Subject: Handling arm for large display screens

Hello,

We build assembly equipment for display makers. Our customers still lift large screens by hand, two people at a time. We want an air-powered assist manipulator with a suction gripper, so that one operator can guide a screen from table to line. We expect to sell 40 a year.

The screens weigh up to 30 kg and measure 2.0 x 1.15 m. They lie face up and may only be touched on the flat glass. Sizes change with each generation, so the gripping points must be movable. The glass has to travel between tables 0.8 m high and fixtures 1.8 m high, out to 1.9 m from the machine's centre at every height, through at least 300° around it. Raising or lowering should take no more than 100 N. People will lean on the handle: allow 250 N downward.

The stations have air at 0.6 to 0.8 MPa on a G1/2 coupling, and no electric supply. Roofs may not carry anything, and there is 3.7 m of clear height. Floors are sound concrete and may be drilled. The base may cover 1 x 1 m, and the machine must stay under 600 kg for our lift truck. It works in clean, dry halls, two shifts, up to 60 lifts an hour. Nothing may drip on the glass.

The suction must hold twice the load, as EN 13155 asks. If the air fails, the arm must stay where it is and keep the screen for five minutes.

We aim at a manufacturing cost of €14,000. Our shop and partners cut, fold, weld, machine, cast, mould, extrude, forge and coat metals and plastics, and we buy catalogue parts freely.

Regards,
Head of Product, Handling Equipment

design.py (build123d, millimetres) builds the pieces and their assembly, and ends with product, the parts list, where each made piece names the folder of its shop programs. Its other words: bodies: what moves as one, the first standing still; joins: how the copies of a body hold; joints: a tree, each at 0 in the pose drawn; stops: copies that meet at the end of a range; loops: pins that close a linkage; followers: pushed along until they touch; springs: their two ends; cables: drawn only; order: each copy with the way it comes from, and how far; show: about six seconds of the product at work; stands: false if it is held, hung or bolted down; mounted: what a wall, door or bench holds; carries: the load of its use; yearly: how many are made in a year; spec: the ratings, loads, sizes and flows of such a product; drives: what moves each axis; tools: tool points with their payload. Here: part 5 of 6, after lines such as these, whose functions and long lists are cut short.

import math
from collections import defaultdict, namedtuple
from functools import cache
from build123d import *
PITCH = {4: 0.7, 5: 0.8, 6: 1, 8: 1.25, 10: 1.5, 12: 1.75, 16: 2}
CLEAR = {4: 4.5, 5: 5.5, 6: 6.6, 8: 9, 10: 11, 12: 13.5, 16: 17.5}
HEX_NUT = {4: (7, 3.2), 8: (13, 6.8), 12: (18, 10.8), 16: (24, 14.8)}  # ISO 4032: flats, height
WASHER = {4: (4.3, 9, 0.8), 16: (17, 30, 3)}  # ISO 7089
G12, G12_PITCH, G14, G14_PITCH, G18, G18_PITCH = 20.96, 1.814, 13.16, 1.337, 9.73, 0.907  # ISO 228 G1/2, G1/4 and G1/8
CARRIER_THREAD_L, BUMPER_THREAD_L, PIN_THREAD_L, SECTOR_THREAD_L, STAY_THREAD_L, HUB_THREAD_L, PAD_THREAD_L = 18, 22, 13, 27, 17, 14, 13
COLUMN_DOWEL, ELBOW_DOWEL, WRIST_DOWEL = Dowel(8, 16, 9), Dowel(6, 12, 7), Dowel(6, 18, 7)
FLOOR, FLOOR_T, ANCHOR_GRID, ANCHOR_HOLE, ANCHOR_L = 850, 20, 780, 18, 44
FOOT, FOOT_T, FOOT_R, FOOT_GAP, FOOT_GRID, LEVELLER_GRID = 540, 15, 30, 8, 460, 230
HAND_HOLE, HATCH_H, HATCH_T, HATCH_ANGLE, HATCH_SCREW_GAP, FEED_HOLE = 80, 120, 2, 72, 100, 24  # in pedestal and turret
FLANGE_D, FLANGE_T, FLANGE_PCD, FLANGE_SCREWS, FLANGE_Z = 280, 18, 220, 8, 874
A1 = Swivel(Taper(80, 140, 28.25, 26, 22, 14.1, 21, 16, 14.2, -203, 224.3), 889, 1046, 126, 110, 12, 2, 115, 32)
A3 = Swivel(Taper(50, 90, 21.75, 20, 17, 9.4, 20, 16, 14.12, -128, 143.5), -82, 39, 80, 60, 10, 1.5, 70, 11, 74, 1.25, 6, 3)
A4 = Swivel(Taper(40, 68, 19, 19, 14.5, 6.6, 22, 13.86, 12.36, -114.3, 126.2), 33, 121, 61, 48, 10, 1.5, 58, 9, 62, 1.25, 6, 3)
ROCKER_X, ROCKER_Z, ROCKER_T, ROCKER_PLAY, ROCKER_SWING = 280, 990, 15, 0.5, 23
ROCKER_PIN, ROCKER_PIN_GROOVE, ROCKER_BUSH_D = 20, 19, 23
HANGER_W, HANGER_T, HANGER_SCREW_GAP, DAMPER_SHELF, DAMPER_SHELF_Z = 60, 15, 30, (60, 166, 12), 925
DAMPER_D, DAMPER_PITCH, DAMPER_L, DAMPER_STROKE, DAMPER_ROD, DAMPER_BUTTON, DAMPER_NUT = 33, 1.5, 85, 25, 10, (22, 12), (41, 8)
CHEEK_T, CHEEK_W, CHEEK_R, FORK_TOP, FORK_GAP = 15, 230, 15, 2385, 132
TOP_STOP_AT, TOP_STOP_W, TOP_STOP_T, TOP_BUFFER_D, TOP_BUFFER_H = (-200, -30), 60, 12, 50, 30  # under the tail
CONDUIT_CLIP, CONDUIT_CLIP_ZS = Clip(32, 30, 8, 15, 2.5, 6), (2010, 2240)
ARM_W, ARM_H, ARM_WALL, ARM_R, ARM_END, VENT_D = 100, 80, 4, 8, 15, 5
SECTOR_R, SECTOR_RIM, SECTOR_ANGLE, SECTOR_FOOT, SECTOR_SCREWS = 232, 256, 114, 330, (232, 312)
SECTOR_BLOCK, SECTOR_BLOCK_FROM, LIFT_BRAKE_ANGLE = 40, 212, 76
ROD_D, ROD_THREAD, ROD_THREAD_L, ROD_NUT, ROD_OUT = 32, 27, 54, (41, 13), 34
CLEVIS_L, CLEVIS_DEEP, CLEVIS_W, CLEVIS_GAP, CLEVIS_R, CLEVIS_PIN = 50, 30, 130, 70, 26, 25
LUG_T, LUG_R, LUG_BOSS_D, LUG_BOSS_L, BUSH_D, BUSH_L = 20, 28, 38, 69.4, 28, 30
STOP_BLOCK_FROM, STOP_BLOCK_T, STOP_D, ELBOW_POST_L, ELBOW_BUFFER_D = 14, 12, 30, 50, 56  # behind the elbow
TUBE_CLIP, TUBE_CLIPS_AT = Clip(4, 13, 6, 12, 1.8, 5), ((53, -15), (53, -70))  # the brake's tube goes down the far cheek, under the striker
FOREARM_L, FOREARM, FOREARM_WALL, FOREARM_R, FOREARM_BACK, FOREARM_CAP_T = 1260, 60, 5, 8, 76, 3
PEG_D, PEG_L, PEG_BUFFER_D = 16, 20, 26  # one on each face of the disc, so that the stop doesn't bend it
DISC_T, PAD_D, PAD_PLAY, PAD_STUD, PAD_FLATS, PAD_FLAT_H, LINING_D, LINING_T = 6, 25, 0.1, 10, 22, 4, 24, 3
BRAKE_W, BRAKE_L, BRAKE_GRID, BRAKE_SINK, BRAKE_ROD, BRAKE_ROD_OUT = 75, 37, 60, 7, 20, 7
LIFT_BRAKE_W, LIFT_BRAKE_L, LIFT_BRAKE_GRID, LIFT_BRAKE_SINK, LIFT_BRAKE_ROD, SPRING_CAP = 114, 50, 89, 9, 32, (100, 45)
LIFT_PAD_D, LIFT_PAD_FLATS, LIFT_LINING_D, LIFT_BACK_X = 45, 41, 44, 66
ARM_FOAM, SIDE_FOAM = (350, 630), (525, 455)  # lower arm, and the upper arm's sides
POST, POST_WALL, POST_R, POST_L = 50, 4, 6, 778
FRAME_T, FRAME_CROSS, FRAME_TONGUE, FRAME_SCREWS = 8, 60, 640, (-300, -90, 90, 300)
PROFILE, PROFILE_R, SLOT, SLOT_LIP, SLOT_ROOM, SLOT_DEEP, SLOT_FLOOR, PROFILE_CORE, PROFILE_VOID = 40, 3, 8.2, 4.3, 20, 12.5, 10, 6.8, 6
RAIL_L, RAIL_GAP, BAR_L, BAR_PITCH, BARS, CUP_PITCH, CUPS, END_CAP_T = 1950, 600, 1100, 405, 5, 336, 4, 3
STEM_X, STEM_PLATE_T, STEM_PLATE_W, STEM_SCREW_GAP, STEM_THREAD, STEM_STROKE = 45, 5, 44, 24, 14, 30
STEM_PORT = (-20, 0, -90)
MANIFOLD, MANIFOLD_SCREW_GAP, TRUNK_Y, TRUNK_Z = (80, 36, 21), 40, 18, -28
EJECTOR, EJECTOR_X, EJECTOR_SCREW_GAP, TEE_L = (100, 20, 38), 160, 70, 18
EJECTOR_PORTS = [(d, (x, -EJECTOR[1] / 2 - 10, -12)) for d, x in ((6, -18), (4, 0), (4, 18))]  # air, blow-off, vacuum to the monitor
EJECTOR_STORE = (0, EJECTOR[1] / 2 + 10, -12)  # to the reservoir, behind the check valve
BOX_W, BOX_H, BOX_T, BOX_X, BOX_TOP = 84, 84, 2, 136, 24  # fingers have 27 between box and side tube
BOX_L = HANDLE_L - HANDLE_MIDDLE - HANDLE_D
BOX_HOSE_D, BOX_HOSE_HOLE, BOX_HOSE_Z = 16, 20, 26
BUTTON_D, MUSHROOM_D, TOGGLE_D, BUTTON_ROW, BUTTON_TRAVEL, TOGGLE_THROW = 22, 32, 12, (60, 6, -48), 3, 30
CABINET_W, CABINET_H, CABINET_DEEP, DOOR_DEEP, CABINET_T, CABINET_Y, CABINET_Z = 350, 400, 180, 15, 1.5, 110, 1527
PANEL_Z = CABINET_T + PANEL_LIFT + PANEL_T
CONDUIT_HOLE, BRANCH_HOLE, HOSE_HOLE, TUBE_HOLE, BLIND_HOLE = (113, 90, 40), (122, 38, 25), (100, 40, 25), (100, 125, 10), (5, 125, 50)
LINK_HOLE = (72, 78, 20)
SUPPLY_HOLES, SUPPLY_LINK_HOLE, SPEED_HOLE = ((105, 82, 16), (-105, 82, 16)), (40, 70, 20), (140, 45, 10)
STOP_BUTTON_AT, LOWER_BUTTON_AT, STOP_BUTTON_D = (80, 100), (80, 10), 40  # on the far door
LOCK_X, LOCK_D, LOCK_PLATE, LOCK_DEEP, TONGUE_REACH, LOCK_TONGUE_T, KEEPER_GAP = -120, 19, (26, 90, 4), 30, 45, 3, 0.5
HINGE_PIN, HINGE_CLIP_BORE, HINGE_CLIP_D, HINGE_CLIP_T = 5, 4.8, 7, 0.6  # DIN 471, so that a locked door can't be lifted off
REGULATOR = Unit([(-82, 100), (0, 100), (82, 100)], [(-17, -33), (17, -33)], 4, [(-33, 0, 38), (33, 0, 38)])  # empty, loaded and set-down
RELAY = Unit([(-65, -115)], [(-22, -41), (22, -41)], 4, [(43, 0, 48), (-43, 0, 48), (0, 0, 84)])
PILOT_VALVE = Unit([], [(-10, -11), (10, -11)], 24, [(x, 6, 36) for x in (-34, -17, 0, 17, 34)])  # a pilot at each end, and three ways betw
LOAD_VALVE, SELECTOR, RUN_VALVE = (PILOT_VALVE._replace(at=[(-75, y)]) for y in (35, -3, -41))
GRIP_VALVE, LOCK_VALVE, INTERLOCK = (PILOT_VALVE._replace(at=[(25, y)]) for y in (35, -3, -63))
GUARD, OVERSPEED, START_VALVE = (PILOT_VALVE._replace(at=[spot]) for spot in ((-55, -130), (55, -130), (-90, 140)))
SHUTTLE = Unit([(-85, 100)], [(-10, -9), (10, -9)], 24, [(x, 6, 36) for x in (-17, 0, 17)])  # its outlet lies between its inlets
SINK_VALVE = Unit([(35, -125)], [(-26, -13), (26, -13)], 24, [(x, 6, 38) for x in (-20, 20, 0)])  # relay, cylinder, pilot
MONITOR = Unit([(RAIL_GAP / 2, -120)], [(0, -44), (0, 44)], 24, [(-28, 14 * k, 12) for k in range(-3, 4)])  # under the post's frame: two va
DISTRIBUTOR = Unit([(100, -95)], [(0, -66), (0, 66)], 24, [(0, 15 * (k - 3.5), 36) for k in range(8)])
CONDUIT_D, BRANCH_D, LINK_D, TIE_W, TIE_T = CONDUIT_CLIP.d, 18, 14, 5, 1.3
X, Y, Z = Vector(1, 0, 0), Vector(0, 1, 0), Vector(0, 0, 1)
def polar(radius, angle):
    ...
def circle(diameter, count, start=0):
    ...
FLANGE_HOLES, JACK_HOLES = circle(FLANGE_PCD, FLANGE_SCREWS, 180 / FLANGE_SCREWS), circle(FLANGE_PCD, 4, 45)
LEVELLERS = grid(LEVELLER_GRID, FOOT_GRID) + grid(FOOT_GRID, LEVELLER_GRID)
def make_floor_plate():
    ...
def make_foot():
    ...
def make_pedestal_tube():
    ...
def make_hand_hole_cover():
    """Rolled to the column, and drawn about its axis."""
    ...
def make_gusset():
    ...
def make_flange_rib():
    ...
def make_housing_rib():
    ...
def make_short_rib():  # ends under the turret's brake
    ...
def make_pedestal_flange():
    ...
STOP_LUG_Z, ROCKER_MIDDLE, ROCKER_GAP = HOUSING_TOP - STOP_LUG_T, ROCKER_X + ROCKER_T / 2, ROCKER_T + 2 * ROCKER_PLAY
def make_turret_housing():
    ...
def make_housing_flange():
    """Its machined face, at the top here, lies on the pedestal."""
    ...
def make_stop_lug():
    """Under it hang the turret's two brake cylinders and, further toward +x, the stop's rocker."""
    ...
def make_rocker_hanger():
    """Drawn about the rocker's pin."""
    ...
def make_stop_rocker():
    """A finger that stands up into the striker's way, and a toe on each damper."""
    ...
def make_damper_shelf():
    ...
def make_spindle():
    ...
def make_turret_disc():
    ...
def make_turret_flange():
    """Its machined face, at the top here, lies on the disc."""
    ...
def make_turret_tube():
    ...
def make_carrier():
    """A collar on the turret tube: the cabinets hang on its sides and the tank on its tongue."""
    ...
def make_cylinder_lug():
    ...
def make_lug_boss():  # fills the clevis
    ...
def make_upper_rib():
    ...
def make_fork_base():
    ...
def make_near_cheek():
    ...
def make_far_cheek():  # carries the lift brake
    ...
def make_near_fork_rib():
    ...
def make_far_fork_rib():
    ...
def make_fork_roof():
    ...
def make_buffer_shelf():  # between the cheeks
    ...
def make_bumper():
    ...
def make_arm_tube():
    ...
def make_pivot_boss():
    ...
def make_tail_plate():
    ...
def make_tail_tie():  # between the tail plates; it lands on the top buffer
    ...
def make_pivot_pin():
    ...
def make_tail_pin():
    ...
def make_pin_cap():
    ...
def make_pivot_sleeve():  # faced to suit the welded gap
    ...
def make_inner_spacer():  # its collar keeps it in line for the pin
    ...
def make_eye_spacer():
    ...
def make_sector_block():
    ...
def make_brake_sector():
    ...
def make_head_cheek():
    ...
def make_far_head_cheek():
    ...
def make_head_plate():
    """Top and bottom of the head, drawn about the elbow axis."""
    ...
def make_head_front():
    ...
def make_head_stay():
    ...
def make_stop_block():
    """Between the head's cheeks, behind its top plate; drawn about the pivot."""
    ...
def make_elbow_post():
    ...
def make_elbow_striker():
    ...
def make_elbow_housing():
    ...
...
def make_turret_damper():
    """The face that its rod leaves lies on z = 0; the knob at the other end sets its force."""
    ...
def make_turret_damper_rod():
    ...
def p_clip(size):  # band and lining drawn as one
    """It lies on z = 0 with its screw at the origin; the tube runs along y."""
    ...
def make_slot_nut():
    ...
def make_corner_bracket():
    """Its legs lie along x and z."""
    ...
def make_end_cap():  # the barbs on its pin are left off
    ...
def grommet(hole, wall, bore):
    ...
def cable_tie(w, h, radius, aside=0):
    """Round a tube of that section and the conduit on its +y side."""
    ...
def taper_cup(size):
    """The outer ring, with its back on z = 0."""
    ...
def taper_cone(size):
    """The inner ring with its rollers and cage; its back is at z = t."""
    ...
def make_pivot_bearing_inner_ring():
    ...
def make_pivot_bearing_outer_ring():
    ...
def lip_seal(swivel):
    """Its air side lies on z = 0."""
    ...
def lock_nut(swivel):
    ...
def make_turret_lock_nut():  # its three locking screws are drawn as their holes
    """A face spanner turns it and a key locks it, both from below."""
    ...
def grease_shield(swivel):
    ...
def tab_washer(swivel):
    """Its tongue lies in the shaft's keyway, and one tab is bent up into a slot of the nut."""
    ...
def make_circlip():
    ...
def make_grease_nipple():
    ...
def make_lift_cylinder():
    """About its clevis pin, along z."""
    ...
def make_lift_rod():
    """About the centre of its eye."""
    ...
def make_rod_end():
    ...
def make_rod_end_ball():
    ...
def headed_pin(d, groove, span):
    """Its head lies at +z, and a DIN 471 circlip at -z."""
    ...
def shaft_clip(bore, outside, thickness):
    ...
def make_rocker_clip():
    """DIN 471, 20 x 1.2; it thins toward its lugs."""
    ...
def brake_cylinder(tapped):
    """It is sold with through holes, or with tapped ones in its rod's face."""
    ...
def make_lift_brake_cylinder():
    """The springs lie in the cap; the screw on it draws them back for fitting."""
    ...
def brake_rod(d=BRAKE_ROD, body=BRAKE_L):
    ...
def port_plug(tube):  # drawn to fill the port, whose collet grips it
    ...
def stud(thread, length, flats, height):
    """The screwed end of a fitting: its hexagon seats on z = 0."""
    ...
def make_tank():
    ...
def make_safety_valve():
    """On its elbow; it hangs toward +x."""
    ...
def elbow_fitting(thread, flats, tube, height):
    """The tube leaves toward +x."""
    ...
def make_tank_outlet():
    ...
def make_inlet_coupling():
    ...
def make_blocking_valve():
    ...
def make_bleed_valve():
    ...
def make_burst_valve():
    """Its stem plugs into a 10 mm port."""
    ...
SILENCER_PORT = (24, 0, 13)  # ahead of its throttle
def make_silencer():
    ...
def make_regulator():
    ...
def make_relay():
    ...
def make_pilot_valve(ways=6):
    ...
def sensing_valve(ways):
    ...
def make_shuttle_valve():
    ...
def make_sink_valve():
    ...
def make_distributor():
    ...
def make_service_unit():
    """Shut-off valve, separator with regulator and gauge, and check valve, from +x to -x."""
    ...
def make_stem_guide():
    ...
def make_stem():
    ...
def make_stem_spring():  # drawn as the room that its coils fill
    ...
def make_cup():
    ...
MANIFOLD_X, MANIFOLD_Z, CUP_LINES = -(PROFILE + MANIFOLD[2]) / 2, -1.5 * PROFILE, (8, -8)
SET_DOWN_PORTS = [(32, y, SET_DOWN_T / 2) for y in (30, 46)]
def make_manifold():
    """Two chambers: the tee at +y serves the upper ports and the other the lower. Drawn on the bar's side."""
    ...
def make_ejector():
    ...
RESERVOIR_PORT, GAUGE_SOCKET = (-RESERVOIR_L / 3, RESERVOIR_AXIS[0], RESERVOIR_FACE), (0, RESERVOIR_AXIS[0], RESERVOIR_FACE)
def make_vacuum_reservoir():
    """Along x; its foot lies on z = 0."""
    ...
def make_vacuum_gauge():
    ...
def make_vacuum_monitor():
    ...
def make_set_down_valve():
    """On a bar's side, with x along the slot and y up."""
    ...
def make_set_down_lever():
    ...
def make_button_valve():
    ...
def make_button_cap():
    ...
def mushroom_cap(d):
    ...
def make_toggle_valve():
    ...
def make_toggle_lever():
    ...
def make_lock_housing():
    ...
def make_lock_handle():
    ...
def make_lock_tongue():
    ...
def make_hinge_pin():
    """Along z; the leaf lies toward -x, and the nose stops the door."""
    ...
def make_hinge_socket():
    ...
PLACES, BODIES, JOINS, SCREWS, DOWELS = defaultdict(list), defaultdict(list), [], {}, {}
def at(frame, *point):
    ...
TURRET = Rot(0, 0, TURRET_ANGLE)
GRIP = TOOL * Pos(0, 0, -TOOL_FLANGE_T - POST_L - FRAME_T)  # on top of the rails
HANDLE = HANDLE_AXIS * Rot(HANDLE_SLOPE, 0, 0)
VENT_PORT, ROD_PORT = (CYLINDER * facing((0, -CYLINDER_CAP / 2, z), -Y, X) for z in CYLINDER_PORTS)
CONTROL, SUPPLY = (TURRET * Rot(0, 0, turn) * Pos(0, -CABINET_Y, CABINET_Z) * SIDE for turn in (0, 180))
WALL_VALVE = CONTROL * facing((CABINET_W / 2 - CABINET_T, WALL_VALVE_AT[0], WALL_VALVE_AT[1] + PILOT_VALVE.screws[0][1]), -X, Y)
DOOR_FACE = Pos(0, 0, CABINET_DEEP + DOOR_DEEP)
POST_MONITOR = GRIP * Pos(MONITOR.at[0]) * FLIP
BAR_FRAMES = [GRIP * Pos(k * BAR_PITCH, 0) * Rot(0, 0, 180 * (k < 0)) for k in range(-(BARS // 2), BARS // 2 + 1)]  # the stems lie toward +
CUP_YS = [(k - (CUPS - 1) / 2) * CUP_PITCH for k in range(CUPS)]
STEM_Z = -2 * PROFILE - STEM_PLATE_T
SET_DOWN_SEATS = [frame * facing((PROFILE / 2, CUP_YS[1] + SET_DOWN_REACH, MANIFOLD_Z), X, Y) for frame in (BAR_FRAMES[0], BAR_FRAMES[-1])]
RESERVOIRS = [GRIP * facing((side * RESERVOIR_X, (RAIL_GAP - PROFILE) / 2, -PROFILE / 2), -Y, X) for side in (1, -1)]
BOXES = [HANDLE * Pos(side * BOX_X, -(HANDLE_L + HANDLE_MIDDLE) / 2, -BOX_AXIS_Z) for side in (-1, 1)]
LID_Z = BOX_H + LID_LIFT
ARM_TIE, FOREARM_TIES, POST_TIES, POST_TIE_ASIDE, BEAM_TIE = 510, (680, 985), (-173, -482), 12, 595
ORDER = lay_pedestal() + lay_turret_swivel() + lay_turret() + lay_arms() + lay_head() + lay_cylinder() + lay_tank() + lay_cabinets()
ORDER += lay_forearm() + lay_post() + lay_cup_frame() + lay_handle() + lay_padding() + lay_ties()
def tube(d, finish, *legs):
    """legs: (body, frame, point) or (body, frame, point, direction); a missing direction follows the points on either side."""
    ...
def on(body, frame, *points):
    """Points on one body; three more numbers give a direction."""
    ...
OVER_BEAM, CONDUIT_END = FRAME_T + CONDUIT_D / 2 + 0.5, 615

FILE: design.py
CONDUIT_LINES = ("ejector air", "grip", "handle air", "lift", "brake air", "run", "blow-off", "release", "set down", "vacuum gone", "lift free", "lift brake", "start")
LINK_LINES = ("feed", "ready", "start", "bleed")


def ports(unit, copy=0):
    """Each port of a unit on a panel, and the way that its tube leaves."""
    return [(Vector(unit.at[copy][0] + x, unit.at[copy][1] + y, PANEL_Z + z), Z) for x, y, z in unit.ports]


def mouth(hole, x, z, side=1):
    """Where a tube leaves a conduit that comes through a cabinet's top, or with side -1 its bottom."""
    return Vector(hole[0] + x, side * (CABINET_H / 2 - 15), hole[1] + z), -side * Y


def link(hole, line):
    return mouth(hole, *circle(6, len(LINK_LINES))[LINK_LINES.index(line)], -1)


def tee(end):
    return end[0] + 10 * end[1], end[1]


def cabinet_tubes(frame, links):
    """links: (d, start, end, route). route is the height of an arch, the points to pass, or None for a run over the valves to a conduit."""
    lines = []
    for number, (d, (start, out), (end, back), route) in enumerate(links):
        if route is None:
            level = PANEL_Z + 108 + 7 * (number % 5)
            route = [(start.X + (end.X - start.X) / 5, start.Y + 25, level), (end.X - 25, end.Y - 70, (level + end.Z) / 2 + 10)]
        elif not isinstance(route, list):
            route = [(*spot,) for spot in (start + out * route * 0.6, (start + end) / 2 + (out + back) * route / 2, end + back * route * 0.6)]
        lines.append(tube(d, "blue plastic", *on("turret", frame, (*start, *out), *route, (*end, *-back))))
    return lines


def control_lines():
    def conduit(line):
        return mouth(CONDUIT_HOLE, *circle(21, len(CONDUIT_LINES))[CONDUIT_LINES.index(line)])

    wall = [(Vector(at(CONTROL.inverse() * WALL_VALVE, *port)), -X) for port in PILOT_VALVE.ports]
    empty, loaded, set_down = (ports(REGULATOR, copy) for copy in range(3))
    relay, sink, selector, load, grip, run, lock, interlock, feed = map(ports, (RELAY, SINK_VALVE, SELECTOR, LOAD_VALVE, GRIP_VALVE, RUN_VALVE, LOCK_VALVE, INTERLOCK, DISTRIBUTOR))
    return cabinet_tubes(CONTROL, [
        (10, feed[0], relay[0], 90), (10, relay[1], sink[0], 95), (10, sink[1], mouth(BRANCH_HOLE, -2, 0), [(75, -90, 140), (140, 0, 105), (138, 110, 50)]),  # the relay fills and vents the cylinder
        (6, feed[5], empty[0], 105), (6, feed[6], loaded[0], 95), (6, feed[7], set_down[0], 85),
        (6, empty[1], load[1], 45), (6, loaded[1], load[3], 70), (6, load[2], selector[1], 40), (6, set_down[1], selector[3], 90), (6, selector[2], relay[2], 75),
        (4, load[0], conduit("lift"), None), (4, load[4], conduit("vacuum gone"), None), (4, tee(load[4]), grip[0], 25),
        (6, feed[3], grip[2], 50), (6, grip[1], conduit("ejector air"), None), (4, grip[4], conduit("grip"), None),
        (4, selector[4], conduit("release"), None), (4, tee(selector[4]), sink[2], 60),
        (6, interlock[2], conduit("set down"), None), (4, interlock[0], tee(sink[1]), 40), (6, interlock[1], conduit("blow-off"), None),
        (6, feed[2], conduit("handle air"), None), (4, feed[1], link(LINK_HOLE, "feed"), [(92, -140, 95), (78, -160, 90)]),
        (4, run[1], link(LINK_HOLE, "ready"), [(-70, -50, 125), (40, -110, 130), (70, -155, 88)]), (4, run[0], conduit("run"), None),
        (4, link(LINK_HOLE, "start"), conduit("start"), [(72, -145, 98), (85, -60, 160), (80, 90, 150)]),
        (4, link(LINK_HOLE, "bleed"), mouth(BRANCH_HOLE, 5, 2.5), [(80, -145, 92), (135, -70, 100), (152, 20, 80), (148, 120, 48)]),
        (4, run[2], wall[4], [(-50, -10, 130), (60, 90, 140)]), (4, tee(wall[4]), mouth(BRANCH_HOLE, 5, -2.5), [(108, 130, 100), (124, 150, 55)]),
        (6, feed[4], wall[2], [(104, -50, 110), (105, 55, 125)]), (6, tee(wall[1]), conduit("brake air"), [(100, 96, 126), (102, 148, 103)]),
        (4, tee(run[2]), lock[1], 35), (4, lock[0], conduit("lift free"), None), (4, lock[2], conduit("lift brake"), None)])


def supply_lines():
    guard, overspeed, start, shuttle = map(ports, (GUARD, OVERSPEED, START_VALVE, SHUTTLE))
    lines = cabinet_tubes(SUPPLY, [
        (4, link(SUPPLY_LINK_HOLE, "feed"), guard[3], [(28, -155, 85), (-22, -132, 108)]), (4, tee(guard[3]), guard[0], 30),
        (4, overspeed[2], start[1], [(35, -90, 125), (-60, 20, 135), (-102, 125, 115)]), (4, shuttle[1], start[0], 30), (4, tee(start[2]), shuttle[0], 30),
        (4, start[2], link(SUPPLY_LINK_HOLE, "ready"), [(-85, 115, 130), (-50, -40, 140), (25, -145, 100)]),
        (4, shuttle[2], link(SUPPLY_LINK_HOLE, "start"), [(-68, 85, 125), (-42, -40, 132), (28, -148, 92)])])
    # Four tubes run down beside the hinge, so that the door twists them and does not pull them
    door = ((STOP_BUTTON_AT, -5, guard[2]), (STOP_BUTTON_AT, 5, overspeed[1]), (LOWER_BUTTON_AT, -5, tee(guard[3])), (LOWER_BUTTON_AT, 5, link(SUPPLY_LINK_HOLE, "bleed")))
    for k, ((x, y), side, (end, back)) in enumerate(door):
        lines.append(tube(4, "blue plastic", *on("supply door", SUPPLY * DOOR_FACE, (x + side, y, -42, 0, 0, -1), (x + 35, y - 8 - side, -64), (148 + 5 * k, y - 55, -30, 0, -1, 0)),
                          *on("turret", SUPPLY, (148 + 5 * k, -150, 140), (100, -178, 140 - 6 * k), (65, -160 + 8 * k, 128), (*(end + 28 * back + (8, 0, 4)),), (*end, *-back))))
    sense, back = overspeed[0]
    return lines + [tube(4, "clear", *on("cylinder", VENT_PORT, (*SILENCER_PORT, 1, 0, 0)), *on("turret", TURRET, (-190, -75, 1362), (-165, 0, 1348), (-150, 80, 1305), (-142, 130, 1288)),
                         *on("turret", SUPPLY, *[(SPEED_HOLE[0], y - CABINET_H / 2, SPEED_HOLE[1], 0, 1, 0) for y in (-8, 10)], (128, -145, 58), (85, -108, 66), (45, -108, 100), (*sense, *-back)))]


def vacuum_lines():
    lines = []
    for number, frame in enumerate(BAR_FRAMES):
        for k, y in enumerate(CUP_YS):
            inward, level = -math.copysign(1, y), MANIFOLD_Z + CUP_LINES[(abs(y) < CUP_PITCH) != (number < BARS // 2)]  # outer cups on the trunk at +y
            port = (STEM_X + STEM_PORT[0], y, STEM_Z + STEM_PORT[2])
            lines.append(tube(6, "clear", *on(f"stem {number * CUPS + k + 1}", frame, (*port, -1, 0, 0)),
                              *on("tool", frame, (MANIFOLD_X - 4, y + 5 * inward, -120), (MANIFOLD_X, y + 55 * inward, level, 0, inward, 0), (MANIFOLD_X, -inward * (MANIFOLD[0] / 2 + 8), level, 0, inward, 0))))
    tees = [at(GRIP.inverse() * frame, MANIFOLD_X, 0, 0)[0] for frame in BAR_FRAMES]
    def branch(number):
        """Where a tube leaves the conduit, over the frame's near window."""
        return on("tool", GRIP, (-58, -250 + 5 * number, 30 + 3 * number), (-85 - 6 * number, -195, -2))

    for number, ((x, y), reservoir) in enumerate(zip(EJECTORS, RESERVOIRS)):
        stations = sorted([(tee, TEE_L) for tee in tees] + [(x, EJECTOR[0] / 2 + 10)])
        lines += [tube(8, "clear", *on("tool", GRIP, (a + half_a, y, TRUNK_Z, 1, 0, 0), (b - half_b, y, TRUNK_Z, 1, 0, 0))) for (a, half_a), (b, half_b) in zip(stations, stations[1:])]
        ejector = GRIP * Pos(x, y)
        *feeds, (_, switch) = EJECTOR_PORTS
        for k, (d, port) in enumerate(feeds):  # ejector air and blow-off
            lines.append(tube(d, "blue plastic", *branch(2 * number + k), *on("tool", GRIP, *([] if x < 0 else [(0, -95 - 12 * k, -14)])), *on("tool", ejector, (*port, 0, 1, 0))))
        lines.append(tube(4, "blue plastic", *on("tool", ejector, (*switch, 0, -1, 0)), *on("tool", GRIP, *([(x + 40, -70, -12)] if x > 0 else [(x + 60, -78, -26), (100, -125, -26)])),
                          *on("tool", POST_MONITOR, (*MONITOR.ports[number], 1, 0, 0))))
        lines.append(tube(8, "clear", *on("tool", ejector, (*EJECTOR_STORE, 0, 1, 0)), *on("tool", reservoir, (*RESERVOIR_PORT, 0, 0, -1))))
    for k, port in enumerate(MONITOR.ports[2:]):  # air, release, good, gone, lift free
        lines.append(tube(4, "blue plastic", *branch(4 + k), *on("tool", GRIP, (0, -200 - 8 * k, -14), (150, -190 - 8 * k, -14)), *on("tool", POST_MONITOR, (*port, 1, 0, 0))))
    (left_in, left_out), (right_in, right_out) = ([on("tool", seat, (*port, side, 0, 0)) for port, side in zip(SET_DOWN_PORTS, (-1, 1))] for seat in SET_DOWN_SEATS)
    lines += [tube(6, "blue plastic", *branch(9), *on("tool", GRIP, (-260, -110, -18), (-700, -30, -10), (-825, 20, -14)), *left_in),  # release passes both set-down valves in series
              tube(6, "blue plastic", *left_out, *on("tool", GRIP, (-790, 52, -12), (-300, 62, -33), (0, 62, -33), (300, 62, -33), (700, 50, -16), (830, -10, -14)), *right_in),
              tube(6, "blue plastic", *right_out, *on("tool", GRIP, (790, -42, -10), (400, -52, -30), (200, -60, -34), (0, -150, -30)), *branch(10)[::-1])]
    return lines


def handle_lines():
    lines = []
    for box, side, holes in zip(BOXES, (-1, 1), (LEFT_LID_HOLES, RIGHT_LID_HOLES)):
        end = BOX_L / 2 - 12
        lines.append(tube(BOX_HOSE_D, "black plastic", *on("tool", GRIP, (side * BOX_HOSE_D / 2, -CONDUIT_END, OVER_BEAM, 0, -1, 0), (70 * side, -640, 12)), *on("tool", HANDLE, (side * (BOX_X - 12), 10, -36)),
                          *on("tool", box, (0, BOX_L / 2 + 10, BOX_HOSE_Z, 0, -1, 0), (0, end, BOX_HOSE_Z, 0, -1, 0))))
        for k, (y, d) in enumerate(zip(BUTTON_ROW, holes)):
            x, depth = (5, 42) if d == BUTTON_D else (2.6, 35)
            lines += [tube(4, "blue plastic", *on("tool", box, (2 * s, end, BOX_HOSE_Z + 4 - 4 * k, 0, -1, 0), (s * x, y, LID_Z - depth, 0, 0, 1))) for s in (-1, 1)]
    return lines


def copies(name, piece):
    return [place * piece for place in PLACES[name]]


if __name__ == "__main__":
    assembly = Compound(children=[
        *copies("Floor plate", make_floor_plate()),  # Floor plate
        *copies("Anchor", make_anchor()),  # Anchor
        *copies("Washer M16", ring(*WASHER[16])),  # Washer M16
        *copies("Nut M16", hex_nut(16, *HEX_NUT[16])),  # Nut M16
        *copies("Foot", make_foot()),  # Foot
        *copies("Pedestal tube", make_pedestal_tube()),  # Pedestal tube
        *copies("Pedestal flange", make_pedestal_flange()),  # Pedestal flange
        *copies("Gusset", make_gusset()),  # Gusset
        *copies("Flange rib", make_flange_rib()),  # Flange rib
        *copies("Screw M16x80", cap_screw(16, 80)),  # Screw M16x80
        *copies("Inlet coupling", make_inlet_coupling()),  # Inlet coupling
        *copies("Hand hole cover", make_hand_hole_cover()),  # Hand hole cover
        *copies("Screw M5x8", cap_screw(5, 8)),  # Screw M5x8
        *copies("Pedestal grommet", grommet(FEED_HOLE, HATCH_T + 1, 4)),  # Pedestal grommet
        *copies("Dowel 8x16", dowel_pin(COLUMN_DOWEL)),  # Dowel 8x16
        *copies("Foot packer", ring(CLEAR[16], WASHER[16][1], FOOT_GAP)),  # Foot packer
        *copies("Screw M16x45", cap_screw(16, 45)),  # Screw M16x45
        *copies("Turret housing", make_turret_housing()),  # Turret housing

        *copies("Housing flange", make_housing_flange()),  # Housing flange
        *copies("Housing rib", make_housing_rib()),  # Housing rib
        *copies("Short rib", make_short_rib()),  # Short rib
        *copies("Stop lug", make_stop_lug()),  # Stop lug
        *copies("Rocker hanger", make_rocker_hanger()),  # Rocker hanger
        *copies("Stop rocker", make_stop_rocker()),  # Stop rocker
        *copies("Rocker bush", ring(ROCKER_PIN, ROCKER_BUSH_D, ROCKER_T)),  # Rocker bush
        *copies("Rocker pin", headed_pin(ROCKER_PIN, ROCKER_PIN_GROOVE, ROCKER_GAP + 2 * HANGER_T)),  # Rocker pin
        *copies("Rocker clip", make_rocker_clip()),  # Rocker clip
        *copies("Damper shelf", make_damper_shelf()),  # Damper shelf
        *copies("Turret damper", make_turret_damper()),  # Turret damper
        *copies("Turret damper rod", make_turret_damper_rod()),  # Turret damper rod
        *copies("Damper nut", hex_nut(DAMPER_D, *DAMPER_NUT)),  # Damper nut
        *copies("Screw M8x25", cap_screw(8, 25)),  # Screw M8x25
        *copies("Spindle", make_spindle()),  # Spindle
        *copies("Turret disc", make_turret_disc()),  # Turret disc
        *copies("Turret bearing cup", taper_cup(A1.bearing)),  # Turret bearing cup
        *copies("Turret bearing cone", taper_cone(A1.bearing)),  # Turret bearing cone
        *copies("Turret seal", lip_seal(A1)),  # Turret seal
        *copies("Turret grease shield", grease_shield(A1)),  # Turret grease shield
        *copies("Turret lock nut", make_turret_lock_nut()),  # Turret lock nut
        *copies("Nut M12", hex_nut(12, *HEX_NUT[12])),  # Nut M12
        *copies("Screw M12x35", cap_screw(12, 35)),  # Screw M12x35
        *copies("Screw M16x40", cap_screw(16, 40)),  # Screw M16x40
        *copies("Turret brake cylinder", brake_cylinder(tapped=True)),  # Turret brake cylinder
        *copies("Turret brake rod", brake_rod()),  # Turret brake rod
        *copies("Screw M6x35", cap_screw(6, 35)),  # Screw M6x35
        *copies("Brake cylinder", brake_cylinder(tapped=False)),  # Brake cylinder
        *copies("Brake rod", brake_rod()),  # Brake rod
        *copies("Pad carrier", make_pad_carrier()),  # Pad carrier
        *copies("Long pad carrier", make_long_pad_carrier()),  # Long pad carrier
        *copies("Lining", friction_disc(LINING_D)),  # Lining
        *copies("Screw M6x40", cap_screw(6, 40)),  # Screw M6x40
        *copies("Turret flange", make_turret_flange()),  # Turret flange
        *copies("Turret tube", make_turret_tube()),  # Turret tube
        *copies("Cylinder lug", make_cylinder_lug()),  # Cylinder lug
        *copies("Carrier", make_carrier()),  # Carrier
        *copies("Fork base", make_fork_base()),  # Fork base
        *copies("Upper rib", make_upper_rib()),  # Upper rib
        *copies("Near cheek", make_near_cheek()),  # Near cheek
        *copies("Far cheek", make_far_cheek()),  # Far cheek
        *copies("Near fork rib", make_near_fork_rib()),  # Near fork rib
        *copies("Far fork rib", make_far_fork_rib()),  # Far fork rib
        *copies("Fork roof", make_fork_roof()),  # Fork roof
        *copies("Buffer shelf", make_buffer_shelf()),  # Buffer shelf
        *copies("Top buffer", make_top_buffer()),  # Top buffer
        *copies("Lug boss", make_lug_boss()),  # Lug boss
        *copies("Lug bush", ring(CLEVIS_PIN, BUSH_D, BUSH_L)),  # Lug bush
        *copies("Feed grommet", grommet(FEED_HOLE, HATCH_T + 1, 17)),  # Feed grommet
        *copies("Bumper", make_bumper()),  # Bumper
        *copies("Screw M8x35", cap_screw(8, 35)),  # Screw M8x35
        *copies("Arm tube", make_arm_tube()),  # Arm tube
        *copies("Pivot boss", make_pivot_boss()),  # Pivot boss
        *copies("Circlip", make_circlip()),  # Circlip
        *copies("Pivot bearing outer ring", make_pivot_bearing_outer_ring()),  # Pivot bearing outer ring
        *copies("Pivot bearing inner ring", make_pivot_bearing_inner_ring()),  # Pivot bearing inner ring
        *copies("Inner spacer", make_inner_spacer()),  # Inner spacer
        *copies("Sector block", make_sector_block()),  # Sector block
        *copies("Pivot sleeve", make_pivot_sleeve()),  # Pivot sleeve
        *copies("Pivot pin", make_pivot_pin()),  # Pivot pin
        *copies("Pin cap", make_pin_cap()),  # Pin cap
        *copies("Screw M6x16", cap_screw(6, 16)),  # Screw M6x16
        *copies("Tail plate", make_tail_plate()),  # Tail plate
        *copies("Tail tie", make_tail_tie()),  # Tail tie
        *copies("Lift brake back", make_lift_brake_back()),  # Lift brake back
        *copies("Lift brake jaw", make_lift_brake_jaw()),  # Lift brake jaw
        *copies("Lift brake cylinder", make_lift_brake_cylinder()),  # Lift brake cylinder
        *copies("Lift brake rod", brake_rod(LIFT_BRAKE_ROD, LIFT_BRAKE_L)),  # Lift brake rod
        *copies("Lift pad carrier", make_lift_pad_carrier()),  # Lift pad carrier
        *copies("Lift lining", friction_disc(LIFT_LINING_D)),  # Lift lining
        *copies("Screw M8x55", cap_screw(8, 55)),  # Screw M8x55
        *copies("Brake base", make_brake_base()),  # Brake base
        *copies("Screw M10x50", cap_screw(10, 50)),  # Screw M10x50
        *copies("Brake sector", make_brake_sector()),  # Brake sector
        *copies("Screw M16x30", cap_screw(16, 30)),  # Screw M16x30
        *copies("Screw M10x25", cap_screw(10, 25)),  # Screw M10x25
        *copies("Elbow housing", make_elbow_housing()),  # Elbow housing
        *copies("Head plate", make_head_plate()),  # Head plate
        *copies("Head front", make_head_front()),  # Head front
        *copies("Head cheek", make_head_cheek()),  # Head cheek
        *copies("Far head cheek", make_far_head_cheek()),  # Far head cheek
        *copies("Head stay", make_head_stay()),  # Head stay
        *copies("Screw M8x30", cap_screw(8, 30)),  # Screw M8x30
        *copies("Brake angle", make_brake_angle()),  # Brake angle
        *copies("Screw M8x16", cap_screw(8, 16)),  # Screw M8x16
        *copies("Elbow shaft", make_elbow_shaft()),  # Elbow shaft
        *copies("Elbow disc", make_elbow_disc()),  # Elbow disc
        *copies("Stop block", make_stop_block()),  # Stop block
        *copies("Elbow post", make_elbow_post()),  # Elbow post
        *copies("Elbow buffer", buffer_sleeve(STOP_D, ELBOW_BUFFER_D, ELBOW_POST_L - STOP_BLOCK_T)),  # Elbow buffer
        *copies("Brake back", make_brake_back()),  # Brake back
        *copies("Brake bridge", make_brake_bridge()),  # Brake bridge
        *copies("Screw M8x60", cap_screw(8, 60)),  # Screw M8x60
        *copies("Screw M10x100", cap_screw(10, 100)),  # Screw M10x100
        *copies("Elbow bearing cup", taper_cup(A3.bearing)),  # Elbow bearing cup
        *copies("Elbow bearing cone", taper_cone(A3.bearing)),  # Elbow bearing cone
        *copies("Elbow seal", lip_seal(A3)),  # Elbow seal
        *copies("Grease shield", grease_shield(A3)),  # Grease shield
        *copies("Elbow tab washer", tab_washer(A3)),  # Elbow tab washer
        *copies("Elbow lock nut", lock_nut(A3)),  # Elbow lock nut
        *copies("Dowel 6x12", dowel_pin(ELBOW_DOWEL)),  # Dowel 6x12
        *copies("Lift cylinder", make_lift_cylinder()),  # Lift cylinder
        *copies("Lift rod", make_lift_rod()),  # Lift rod
        *copies("Rod nut", hex_nut(ROD_THREAD, *ROD_NUT)),  # Rod nut
        *copies("Rod end", make_rod_end()),  # Rod end
        *copies("Rod end ball", make_rod_end_ball()),  # Rod end ball
        *copies("Eye spacer", make_eye_spacer()),  # Eye spacer
        *copies("Silencer", make_silencer()),  # Silencer
        *copies("Blocking valve", make_blocking_valve()),  # Blocking valve
        *copies("Burst valve", make_burst_valve()),  # Burst valve
        *copies("Bleed valve", make_bleed_valve()),  # Bleed valve
        *copies("Clevis pin", headed_pin(CLEVIS_PIN, 23.9, CLEVIS_W)),  # Clevis pin
        *copies("Clevis clip", shaft_clip(23.9, 30, 1.2)),  # Clevis clip
        *copies("Tail pin", make_tail_pin()),  # Tail pin
        *copies("Tank", make_tank()),  # Tank
        *copies("Tank plug", stud(G14, 9, 17, 6)),  # Tank plug
        *copies("Safety valve", make_safety_valve()),  # Safety valve
        *copies("Tank inlet", elbow_fitting(G14, 17, 12, 14)),  # Tank inlet
        *copies("Screw M8x20", cap_screw(8, 20)),  # Screw M8x20
        *copies("Tank outlet", make_tank_outlet()),  # Tank outlet
        *copies("Supply cabinet", make_supply_cabinet()),  # Supply cabinet
        *copies("Door", make_door()),  # Door
        *copies("Supply door", make_supply_door()),  # Supply door
        *copies("Stop valve", make_button_valve()),  # Stop valve
        *copies("Stop cap", mushroom_cap(STOP_BUTTON_D)),  # Stop cap
        *copies("Lower valve", make_button_valve()),  # Lower valve
        *copies("Lower cap", make_button_cap()),  # Lower cap
        *copies("Hinge pin", make_hinge_pin()),  # Hinge pin
        *copies("Hinge socket", make_hinge_socket()),  # Hinge socket
        *copies("Hinge clip", shaft_clip(HINGE_CLIP_BORE, HINGE_CLIP_D, HINGE_CLIP_T)),  # Hinge clip
        *copies("Lock housing", make_lock_housing()),  # Lock housing
        *copies("Lock handle", make_lock_handle()),  # Lock handle
        *copies("Lock nut", hex_nut(LOCK_D, 22, 3)),  # Lock nut
        *copies("Lock tongue", make_lock_tongue()),  # Lock tongue
        *copies("Lock keeper", make_lock_keeper()),  # Lock keeper
        *copies("Washer M4", ring(*WASHER[4])),  # Washer M4
        *copies("Screw M4x8", cap_screw(4, 8)),  # Screw M4x8
        *copies("Grommet 16", grommet(16, CABINET_T, 12)),  # Grommet 16
        *copies("Grommet 20", grommet(20, CABINET_T, LINK_D)),  # Grommet 20
        *copies("Grommet 10", grommet(10, CABINET_T, 4)),  # Grommet 10
        *copies("Grommet 50", grommet(50, CABINET_T, 0)),  # Grommet 50
        *copies("Supply panel", make_supply_panel()),  # Supply panel
        *copies("Service unit", make_service_unit()),  # Service unit
        *copies("Guard valve", sensing_valve(4)),  # Guard valve
        *copies("Overspeed valve", sensing_valve(4)),  # Overspeed valve
        *copies("Start valve", make_pilot_valve(4)),  # Start valve
        *copies("Shuttle valve", make_shuttle_valve()),  # Shuttle valve
        *copies("Screw M4x10", cap_screw(4, 10)),  # Screw M4x10
        *copies("Panel spacer", make_panel_spacer()),  # Panel spacer
        *copies("Control cabinet", make_control_cabinet()),  # Control cabinet
        *copies("Grommet 40", grommet(40, CABINET_T, CONDUIT_D)),  # Grommet 40
        *copies("Grommet 25", grommet(25, CABINET_T, BRANCH_D)),  # Grommet 25
        *copies("Control panel", make_control_panel()),  # Control panel
        *copies("Regulator", make_regulator()),  # Regulator
        *copies("Relay", make_relay()),  # Relay
        *copies("Sink valve", make_sink_valve()),  # Sink valve
        *copies("Selector valve", make_pilot_valve()),  # Selector valve
        *copies("Load valve", make_pilot_valve()),  # Load valve
        *copies("Screw M4x30", cap_screw(4, 30)),  # Screw M4x30
        *copies("Grip valve", make_pilot_valve()),  # Grip valve
        *copies("Run valve", make_pilot_valve(4)),  # Run valve
        *copies("Lift brake valve", sensing_valve(4)),  # Lift brake valve
        *copies("Interlock valve", sensing_valve(6)),  # Interlock valve
        *copies("Distributor", make_distributor()),  # Distributor
        *copies("Brake valve", make_pilot_valve()),  # Brake valve
        *copies("Nut M4", hex_nut(4, *HEX_NUT[4])),  # Nut M4
        *copies("Name plate", make_name_plate()),  # Name plate
        *copies("Root flange", make_root_flange()),  # Root flange
        *copies("Forearm tube", make_forearm_tube()),  # Forearm tube
        *copies("Crush sleeve", make_crush_sleeve()),  # Crush sleeve
        *copies("Root rib", make_root_rib()),  # Root rib
        *copies("Forearm cap", make_forearm_cap()),  # Forearm cap
        *copies("Wrist hub", make_wrist_hub()),  # Wrist hub
        *copies("Wrist brake mount", make_wrist_brake_mount()),  # Wrist brake mount
        *copies("Elbow striker", make_elbow_striker()),  # Elbow striker
        *copies("Screw M10x90", cap_screw(10, 90)),  # Screw M10x90
        *copies("Wrist cartridge", make_wrist_cartridge()),  # Wrist cartridge
        *copies("Wrist shaft", make_wrist_shaft()),  # Wrist shaft
        *copies("Wrist cover", make_wrist_cover()),  # Wrist cover
        *copies("Grease nipple", make_grease_nipple()),  # Grease nipple
        *copies("Wrist bearing cup", taper_cup(A4.bearing)),  # Wrist bearing cup
        *copies("Wrist bearing cone", taper_cone(A4.bearing)),  # Wrist bearing cone
        *copies("Wrist seal", lip_seal(A4)),  # Wrist seal
        *copies("Wrist tab washer", tab_washer(A4)),  # Wrist tab washer
        *copies("Wrist lock nut", lock_nut(A4)),  # Wrist lock nut
        *copies("Screw M5x30", cap_screw(5, 30)),  # Screw M5x30
        *copies("Dowel 6x18", dowel_pin(WRIST_DOWEL)),  # Dowel 6x18
        *copies("Tool flange", make_tool_flange()),  # Tool flange
        *copies("Post tube", make_post_tube()),  # Post tube
        *copies("Post rib", make_post_rib()),  # Post rib
        *copies("Brace", make_brace()),  # Brace
        *copies("Post frame", make_post_frame()),  # Post frame
        *copies("Handle beam", make_handle_beam()),  # Handle beam
        *copies("Nose plate", make_nose_plate()),  # Nose plate
        *copies("Beam sleeve", make_beam_sleeve()),  # Beam sleeve
        *copies("Ejector", make_ejector()),  # Ejector
        *copies("Screw M4x45", cap_screw(4, 45)),  # Screw M4x45
        *copies("Vacuum monitor", make_vacuum_monitor()),  # Vacuum monitor
        *copies("Wrist disc", make_wrist_disc()),  # Wrist disc
        *copies("Stop sleeve", make_stop_sleeve()),  # Stop sleeve
        *copies("Wrist buffer", buffer_sleeve(PEG_D, PEG_BUFFER_D, PEG_L)),  # Wrist buffer
        *copies("Wrist brake flange", make_wrist_brake_flange()),  # Wrist brake flange
        *copies("Screw M8x70", cap_screw(8, 70)),  # Screw M8x70
        *copies("Screw M10x85", cap_screw(10, 85)),  # Screw M10x85
        *copies("Nut M8", hex_nut(8, *HEX_NUT[8])),  # Nut M8
        *copies("Rail", make_rail()),  # Rail
        *copies("Slot nut", make_slot_nut()),  # Slot nut
        *copies("Screw M6x20", cap_screw(6, 20)),  # Screw M6x20
        *copies("Screw M6x60", cap_screw(6, 60)),  # Screw M6x60
        *copies("Cross bar", make_cross_bar()),  # Cross bar
        *copies("Screw M6x30", cap_screw(6, 30)),  # Screw M6x30
        *copies("Corner bracket", make_corner_bracket()),  # Corner bracket
        *copies("Stem plate", make_stem_plate()),  # Stem plate
        *copies("Stem", make_stem()),  # Stem
        *copies("Stem guide", make_stem_guide()),  # Stem guide
        *copies("Stem spring", make_stem_spring()),  # Stem spring
        *copies("Cup", make_cup()),  # Cup
        *copies("Stem nut", hex_nut(STEM_THREAD, 19, 5)),  # Stem nut
        *copies("End cap", make_end_cap()),  # End cap
        *copies("Manifold", make_manifold()),  # Manifold
        *copies("Plug 8", port_plug(8)),  # Plug 8
        *copies("Set-down valve", make_set_down_valve()),  # Set-down valve
        *copies("Set-down lever", make_set_down_lever()),  # Set-down lever
        *copies("Vacuum reservoir", make_vacuum_reservoir()),  # Vacuum reservoir
        *copies("Vacuum gauge", make_vacuum_gauge()),  # Vacuum gauge
        *copies("Handle end", make_handle_end()),  # Handle end
        *copies("Handle side", make_handle_side()),  # Handle side
        *copies("Handle rung", make_handle_rung()),  # Handle rung
        *copies("Quadrant", make_quadrant()),  # Quadrant
        *copies("Left box", make_left_box()),  # Left box
        *copies("Left lid", make_left_lid()),  # Left lid
        *copies("Box grommet", grommet(BOX_HOSE_HOLE, BOX_T, BOX_HOSE_D)),  # Box grommet
        *copies("Clinch nut", make_clinch_nut()),  # Clinch nut
        *copies("Toggle valve", make_toggle_valve()),  # Toggle valve
        *copies("Toggle lever", make_toggle_lever()),  # Toggle lever
        *copies("Start toggle valve", make_toggle_valve()),  # Start toggle valve
        *copies("Start toggle lever", make_toggle_lever()),  # Start toggle lever
        *copies("Toggle nut", hex_nut(TOGGLE_D, 15, 2.5)),  # Toggle nut
        *copies("Button valve", make_button_valve()),  # Button valve
        *copies("Button cap", make_button_cap()),  # Button cap
        *copies("Mushroom cap", mushroom_cap(MUSHROOM_D)),  # Mushroom cap
        *copies("Button nut", hex_nut(BUTTON_D, 26, 2.5)),  # Button nut
        *copies("Screw M4x6", cap_screw(4, 6)),  # Screw M4x6
        *copies("Box saddle", make_box_saddle()),  # Box saddle
        *copies("Screw M4x20", cap_screw(4, 20)),  # Screw M4x20
        *copies("Right box", make_right_box()),  # Right box
        *copies("Right lid", make_right_lid()),  # Right lid
        *copies("Hinge saddle", make_hinge_saddle()),  # Hinge saddle
        *copies("Arm foam", foam_wrap(ARM_W, ARM_H, ARM_R, ARM_FOAM[1])),  # Arm foam
        *copies("Side foam", make_side_foam()),  # Side foam
        *copies("Forearm foam 450", foam_wrap(FOREARM, FOREARM, FOREARM_R, 450)),  # Forearm foam 450
        *copies("Forearm foam 280", foam_wrap(FOREARM, FOREARM, FOREARM_R, 280)),  # Forearm foam 280
        *copies("Forearm foam 54", foam_wrap(FOREARM, FOREARM, FOREARM_R, 54)),  # Forearm foam 54
        *copies("Wrist foam", make_wrist_foam()),  # Wrist foam
        *copies("Conduit clip", p_clip(CONDUIT_CLIP)),  # Conduit clip
        *copies("Tube clip", p_clip(TUBE_CLIP)),  # Tube clip
        *copies("Screw M5x12", cap_screw(5, 12)),  # Screw M5x12
        *copies("Screw M6x12", cap_screw(6, 12)),  # Screw M6x12
        *copies("Arm tie", cable_tie(ARM_W, ARM_H, ARM_R)),  # Arm tie
        *copies("Forearm tie", cable_tie(FOREARM, FOREARM, FOREARM_R)),  # Forearm tie
        *copies("Post tie", cable_tie(POST, POST, POST_R, POST_TIE_ASIDE)),  # Post tie
        *copies("Beam tie", cable_tie(FRAME_CROSS, PROFILE + FRAME_T, 0.1)),  # Beam tie
    ])

WHITE, BLACK, ZINC, ANODISED, POLISHED = "#d9dce0 paint", "blackened steel", "zinc steel", "anodised aluminium", "stainless steel"


def bought(name, material, finish, grams, *threads, **more):
    return {"bought": name, "material": material, "finish": finish, "grams": grams, **({"threads": list(threads)} if threads else {}), **more}


def thread(male, d, pitch, start, end):
    """start and end are points, or heights on the z axis."""
    start, end = ([0, 0, p] if isinstance(p, (int, float)) else list(p) for p in (start, end))
    return {"male": male, "d": d, "pitch": pitch, "from": start, "to": end}


def tapped(d, points, low, high):
    return [thread(False, d, PITCH[d], (x, y, high), (x, y, low)) for x, y in points]


def swivel_parts(name, size, number, grams, nut, washer=None):
    b = size.bearing
    title = f"taper roller bearing {number}, {b.bore} x {b.od} x {b.t}"
    return {f"{name} bearing cup": bought(title, "bearing steel 100Cr6", "ground steel", grams[0]),
            f"{name} bearing cone": bought(title, "bearing steel 100Cr6", "ground steel", grams[1]),
            f"{name} seal": bought(f"rotary shaft seal {size.land} x {b.od} x {size.seal_w}, type A, nbr", "rubber", "black rubber", grams[2]),
            f"{name} lock nut": bought(nut, "steel", BLACK, grams[3], thread(False, b.bore, size.pitch, 0, size.nut_h)),
            **({f"{name} tab washer": bought(washer, "steel", BLACK, grams[4])} if washer else {})}


LIFT_CYLINDER = "low-friction tie-rod air cylinder, SC series, 125 x 400, with end cushions and rear clevis, 6880 N pull at 6 bar"
BRAKE_CYLINDER = "short-stroke air cylinder 63 x 5, single acting, spring return, 1820 N at 6 bar, with push-in fitting"
SPRING_BRAKE = "spring-applied brake cylinder 100 x 5, 3000 N, freed by air at 4.7 bar, with release screw and quick-exhaust push-in fitting"
DAMPER = "adjustable hydraulic shock absorber for low speeds, M33x1.5, stroke 25, 170 J, 0.02 to 0.46 m/s, spring return"
ROD_END, PIVOT_BEARING = "rod end ISO 8139 M27x2, bore 30", "sealed double-row ball bearing 4206-2RS, 30 x 62 x 20"
COMPENSATOR = "spring level compensator M14x1, stroke 30, with side vacuum port for 6 mm tube"
BUTTON, TOGGLE = "push-button air valve 3/2, 22 mm, spring return, 8 bar", "toggle air valve 3/2, 12 mm, with detent, 8 bar"
START_TOGGLE = "toggle air valve 3/2, 12 mm, spring return, 8 bar"
FOAM = "self-adhesive closed-cell foam-rubber sheet 20 mm"
STOP_BUTTON = "emergency-stop air valve 3/2, 22 mm, normally open, red 40 mm head, latching, twist release, 8 bar"
LOCK = "quarter-turn cabinet lock 19 mm with handle and detent"
SET_DOWN = "lever-operated air limit valve 3/2, spring return, with overtravel, 8 bar"
G12_STUD, G14_STUD = thread(True, G12, G12_PITCH, 0, -9), thread(True, G14, G14_PITCH, 0, -9)
G12_LONG, PAD_THREAD = thread(True, G12, G12_PITCH, 0, -12), thread(True, 10, PITCH[10], -2.5, -PAD_STUD)
ROD_SOCKET, LIFT_ROD_SOCKET = (thread(False, 10, PITCH[10], body + BRAKE_ROD_OUT, body + BRAKE_ROD_OUT - PAD_THREAD_L) for body in (BRAKE_L, LIFT_BRAKE_L))

product = {
    "name": "Pneumatic assist manipulator with suction gripper",
    "yearly": 40,
    "pieces": {
        "Floor plate": {"folder": "floor_plate", "material": "mild steel S235", "finish": "#57514d paint"},
        "Foot": {"folder": "foot", "material": "mild steel S235", "finish": WHITE, "threads": tapped(16, LEVELLERS, 0, FOOT_T)},
        "Pedestal tube": {"folder": "pedestal_tube", "material": "structural steel S355", "finish": WHITE},
        "Hand hole cover": {"folder": "hand_hole_cover", "material": "steel DC01", "finish": WHITE},
        "Gusset": {"folder": "gusset", "material": "mild steel S235", "finish": WHITE},
        "Flange rib": {"folder": "flange_rib", "material": "mild steel S235", "finish": WHITE},
        "Housing rib": {"folder": "housing_rib", "material": "mild steel S235", "finish": WHITE},
        "Short rib": {"folder": "short_rib", "material": "mild steel S235", "finish": WHITE},
        "Pedestal flange": {"folder": "pedestal_flange", "material": "mild steel S235", "finish": WHITE},
        "Turret housing": {"folder": "turret_housing", "material": "structural steel S355", "finish": WHITE},
        "Housing flange": {"folder": "housing_flange", "material": "mild steel S235", "finish": WHITE, "threads": tapped(12, JACK_HOLES, 0, FLANGE_T)},
        "Stop lug": {"folder": "stop_lug", "material": "structural steel S355", "finish": WHITE},
        "Rocker hanger": {"folder": "rocker_hanger", "material": "mild steel S235", "finish": WHITE},
        "Stop rocker": {"folder": "stop_rocker", "material": "structural steel S355", "finish": ZINC},
        "Damper shelf": {"folder": "damper_shelf", "material": "structural steel S355", "finish": WHITE},
        "Spindle": {"folder": "spindle", "material": "alloy steel 42CrMo4", "finish": BLACK},
        "Turret disc": {"folder": "turret_disc", "material": "structural steel S355", "finish": BLACK},
        "Turret flange": {"folder": "turret_flange", "material": "mild steel S235", "finish": WHITE, "threads": tapped(12, JACK_HOLES, 0, FLANGE_T)},
        "Turret tube": {"folder": "turret_tube", "material": "structural steel S355", "finish": WHITE},
        "Carrier": {"folder": "carrier", "material": "mild steel S235", "finish": WHITE},
        "Cylinder lug": {"folder": "cylinder_lug", "material": "mild steel S235", "finish": WHITE},
        "Lug boss": {"folder": "lug_boss", "material": "structural steel S355", "finish": WHITE},
        "Upper rib": {"folder": "upper_rib", "material": "mild steel S235", "finish": WHITE},
        "Fork base": {"folder": "fork_base", "material": "mild steel S235", "finish": WHITE},
        "Near cheek": {"folder": "near_cheek", "material": "mild steel S235", "finish": WHITE},
        "Far cheek": {"folder": "far_cheek", "material": "mild steel S235", "finish": WHITE, "threads": tapped(10, [polar(SECTOR_R, LIFT_BRAKE_ANGLE)], 0, CHEEK_T)},
        "Near fork rib": {"folder": "near_fork_rib", "material": "mild steel S235", "finish": WHITE},
        "Far fork rib": {"folder": "far_fork_rib", "material": "mild steel S235", "finish": WHITE},
        "Fork roof": {"folder": "fork_roof", "material": "mild steel S235", "finish": WHITE},
        "Buffer shelf": {"folder": "buffer_shelf", "material": "mild steel S235", "finish": WHITE},
        "Bumper": {"folder": "bumper", "material": "phenolic laminate", "finish": "#8a5a30 plastic"},
        "Arm tube": {"folder": "arm_tube", "material": "structural steel S355", "finish": WHITE},
        "Pivot boss": {"folder": "pivot_boss", "material": "structural steel S355", "finish": WHITE},
        "Tail plate": {"folder": "tail_plate", "material": "structural steel S355", "finish": WHITE},
        "Tail tie": {"folder": "tail_tie", "material": "mild steel S235", "finish": WHITE},
        "Pivot pin": {"folder": "pivot_pin", "material": "steel C45", "finish": BLACK},
        "Tail pin": {"folder": "tail_pin", "material": "steel C45", "finish": BLACK},
        "Pin cap": {"folder": "pin_cap", "material": "mild steel S235", "finish": WHITE},
        "Pivot sleeve": {"folder": "pivot_sleeve", "material": "steel C45", "finish": BLACK},
        "Inner spacer": {"folder": "inner_spacer", "material": "steel C45", "finish": BLACK},
        "Eye spacer": {"folder": "eye_spacer", "material": "steel C45", "finish": BLACK},
        "Sector block": {"folder": "sector_block", "material": "mild steel S235", "finish": WHITE},
        "Brake sector": {"folder": "brake_sector", "material": "structural steel S355", "finish": ZINC},
        "Head cheek": {"folder": "head_cheek", "material": "mild steel S235", "finish": WHITE},
        "Far head cheek": {"folder": "far_head_cheek", "material": "mild steel S235", "finish": WHITE},
        "Head plate": {"folder": "head_plate", "material": "mild steel S235", "finish": WHITE},
        "Head front": {"folder": "head_front", "material": "mild steel S235", "finish": WHITE},
        "Head stay": {"folder": "head_stay", "material": "steel C45", "finish": ZINC},
        "Stop block": {"folder": "stop_block", "material": "structural steel S355", "finish": WHITE},
        "Elbow post": {"folder": "elbow_post", "material": "structural steel S355", "finish": WHITE},
        "Elbow striker": {"folder": "elbow_striker", "material": "mild steel S235", "finish": WHITE},
        "Elbow housing": {"folder": "elbow_housing", "material": "structural steel S355", "finish": WHITE},
        "Elbow shaft": {"folder": "elbow_shaft", "material": "alloy steel 42CrMo4", "finish": BLACK},
        "Elbow disc": {"folder": "elbow_disc", "material": "mild steel S235", "finish": BLACK},
        "Brake angle": {"folder": "brake_angle", "material": "mild steel S235", "finish": WHITE},
        "Pad carrier": {"folder": "pad_carrier", "material": "steel C45", "finish": ZINC, "threads": [PAD_THREAD]},
        "Long pad carrier": {"folder": "long_pad_carrier", "material": "steel C45", "finish": ZINC, "threads": [PAD_THREAD]},
        "Lift pad carrier": {"folder": "lift_pad_carrier", "material": "steel C45", "finish": ZINC, "threads": [PAD_THREAD]},
        "Brake back": {"folder": "brake_back", "material": "aluminium 6061-T6", "finish": ANODISED},
        "Lift brake back": {"folder": "lift_brake_back", "material": "aluminium 6061-T6", "finish": ANODISED},
        "Lift brake jaw": {"folder": "lift_brake_jaw", "material": "aluminium 6061-T6", "finish": ANODISED},
        "Brake bridge": {"folder": "brake_bridge", "material": "aluminium 6061-T6", "finish": ANODISED},
        "Brake base": {"folder": "brake_base", "material": "aluminium 6061-T6", "finish": ANODISED},
        "Wrist brake mount": {"folder": "wrist_brake_mount", "material": "mild steel S235", "finish": WHITE},
        "Wrist brake flange": {"folder": "wrist_brake_flange", "material": "aluminium 6061-T6", "finish": ANODISED},
        "Root flange": {"folder": "root_flange", "material": "mild steel S235", "finish": WHITE},
        "Forearm tube": {"folder": "forearm_tube", "material": "structural steel S355", "finish": WHITE},
        "Crush sleeve": {"folder": "crush_sleeve", "material": "mild steel S235", "finish": WHITE},
        "Root rib": {"folder": "root_rib", "material": "mild steel S235", "finish": WHITE},
        "Forearm cap": {"folder": "forearm_cap", "material": "mild steel S235", "finish": WHITE},
        "Wrist hub": {"folder": "wrist_hub", "material": "structural steel S355", "finish": WHITE},
        "Wrist cartridge": {"folder": "wrist_cartridge", "material": "steel C45", "finish": BLACK},
        "Wrist cover": {"folder": "wrist_cover", "material": "steel C45", "finish": BLACK},
        "Wrist shaft": {"folder": "wrist_shaft", "material": "alloy steel 42CrMo4", "finish": BLACK},
        "Wrist disc": {"folder": "wrist_disc", "material": "structural steel S355", "finish": ZINC},
        "Stop sleeve": {"folder": "stop_sleeve", "material": "steel C45", "finish": BLACK},
        "Tool flange": {"folder": "tool_flange", "material": "mild steel S235", "finish": WHITE},
        "Post tube": {"folder": "post_tube", "material": "mild steel S235", "finish": WHITE},
        "Post rib": {"folder": "post_rib", "material": "mild steel S235", "finish": WHITE},
        "Brace": {"folder": "brace", "material": "mild steel S235", "finish": WHITE},
        "Post frame": {"folder": "post_frame", "material": "mild steel S235", "finish": WHITE},
        "Handle beam": {"folder": "handle_beam", "material": "mild steel S235", "finish": WHITE},
        "Beam sleeve": {"folder": "beam_sleeve", "material": "mild steel S235", "finish": WHITE},
        "Nose plate": {"folder": "nose_plate", "material": "mild steel S235", "finish": WHITE},
        "Rail": {"folder": "rail", "material": "aluminium 6063-T6", "finish": ANODISED},
        "Cross bar": {"folder": "cross_bar", "material": "aluminium 6063-T6", "finish": ANODISED},
        "Stem plate": {"folder": "stem_plate", "material": "aluminium 6061-T6", "finish": ANODISED},
        "Handle end": {"folder": "handle_end", "material": "stainless steel 304", "finish": POLISHED},
        "Handle side": {"folder": "handle_side", "material": "stainless steel 304", "finish": POLISHED},
        "Handle rung": {"folder": "handle_rung", "material": "stainless steel 304", "finish": POLISHED},
        "Quadrant": {"folder": "quadrant", "material": "stainless steel 304", "finish": POLISHED},
        "Hinge saddle": {"folder": "hinge_saddle", "material": "aluminium 6061-T6", "finish": ANODISED},
        "Box saddle": {"folder": "box_saddle", "material": "aluminium 6061-T6", "finish": ANODISED},
        "Control cabinet": {"folder": "control_cabinet", "material": "steel DC01", "finish": WHITE},
        "Supply cabinet": {"folder": "supply_cabinet", "material": "steel DC01", "finish": WHITE},
        "Door": {"folder": "door", "material": "steel DC01", "finish": WHITE},
        "Supply door": {"folder": "supply_door", "material": "steel DC01", "finish": WHITE},
        "Left box": {"folder": "left_box", "material": "steel DC01", "finish": WHITE},
        "Right box": {"folder": "right_box", "material": "steel DC01", "finish": WHITE},
        "Left lid": {"folder": "left_lid", "material": "stainless steel 304", "finish": POLISHED},
        "Right lid": {"folder": "right_lid", "material": "stainless steel 304", "finish": POLISHED},
        "Control panel": {"folder": "control_panel", "material": "aluminium 5052-H32", "finish": "aluminium"},
        "Supply panel": {"folder": "supply_panel", "material": "aluminium 5052-H32", "finish": "aluminium"},
        "Lock keeper": {"folder": "lock_keeper", "material": "mild steel S235", "finish": WHITE},

        "Name plate": {"folder": "name_plate", "material": "stainless steel 304", "finish": POLISHED},
        **{name: {"bought": f"ISO4762 M{d}x{length}", "finish": BLACK} for name, (d, length) in SCREWS.items()},
        "Nut M4": {"bought": "ISO4032 M4"}, "Clinch nut": {"bought": "CLINCH M4"},
        "Nut M8": {"bought": "ISO4032 M8", "finish": BLACK}, "Nut M12": {"bought": "ISO4032 M12", "finish": BLACK}, "Nut M16": {"bought": "ISO4032 M16", "finish": BLACK},
        **{name: {"bought": f"ISO2338 {dowel.d}x{dowel.length}"} for name, dowel in DOWELS.items()},
        "Washer M4": {"bought": "ISO7089 M4"}, "Washer M16": {"bought": "ISO7089 M16"},
        "Foot packer": bought("structural washer DIN 7989 M16, 17.5 x 30 x 8", "steel", BLACK, 29),
        "Grease shield": bought("steel grease-retaining ring for bearing 30210", "steel", ZINC, 10),
        "Turret grease shield": bought("steel grease-retaining ring for bearing 30216", "steel", ZINC, 24),
        "Anchor": bought("wedge anchor M16 x 145 for concrete", "steel", ZINC, 70, thread(True, 16, 2, 0, ANCHOR_L)),
        **swivel_parts("Turret", A1, 30216, (528, 1072, 120, 1200), "precision lock nut KMTA 16, M80x2, with face holes and three locking screws"),
        **swivel_parts("Elbow", A3, 30210, (178, 362, 55, 140, 16), "slotted lock nut DIN 981 KM10", "tab washer DIN 5406 MB10"),
        **swivel_parts("Wrist", A4, 32008, (89, 181, 30, 85, 12), "slotted lock nut DIN 981 KM8", "tab washer DIN 5406 MB8"),
        "Pivot bearing outer ring": bought(PIVOT_BEARING, "bearing steel 100Cr6", "ground steel", 200),
        "Pivot bearing inner ring": bought(PIVOT_BEARING, "bearing steel 100Cr6", "ground steel", 90),
        "Circlip": bought("bore circlip DIN 472 62 x 2", "spring steel", BLACK, 11, flexible=True),
        "Lug bush": bought("wrapped steel and PTFE bush ISO 3547, 25 x 28 x 30", "steel", "bronze", 28),
        "Rocker bush": bought("wrapped steel and PTFE bush ISO 3547, 20 x 23 x 15", "steel", "bronze", 11),
        "Rocker pin": bought("clevis pin 20 x 46 with head and circlip groove", "steel", ZINC, 150),
        "Rocker clip": bought("shaft circlip DIN 471 20 x 1.2, groove 19 x 1.3", "spring steel", BLACK, 1.3),
        "Turret damper": bought(DAMPER, "steel", BLACK, 390, thread(True, DAMPER_D, DAMPER_PITCH, 0, -DAMPER_L)),
        "Turret damper rod": bought(DAMPER, "chromed steel C45", "chrome", 80),
        "Damper nut": bought("hex lock nut M33x1.5", "steel", BLACK, 38, thread(False, DAMPER_D, DAMPER_PITCH, 0, DAMPER_NUT[1])),
        "Elbow buffer": bought("polyurethane buffer sleeve 30 x 56 x 38, 90 Shore A", "polyurethane rubber", "black rubber", 80),
        "Wrist buffer": bought("polyurethane buffer sleeve 16 x 26 x 20, 90 Shore A", "polyurethane rubber", "black rubber", 8),
        "Top buffer": bought("polyurethane stop buffer 50 x 30 with M10 stud, 90 Shore A", "polyurethane rubber", "black rubber", 110, thread(True, 10, PITCH[10], 0, -TOP_STOP_T)),
        "Grease nipple": bought("grease nipple M6, DIN 71412 A", "steel", BLACK, 4, thread(True, 6, 1, 0, -5)),
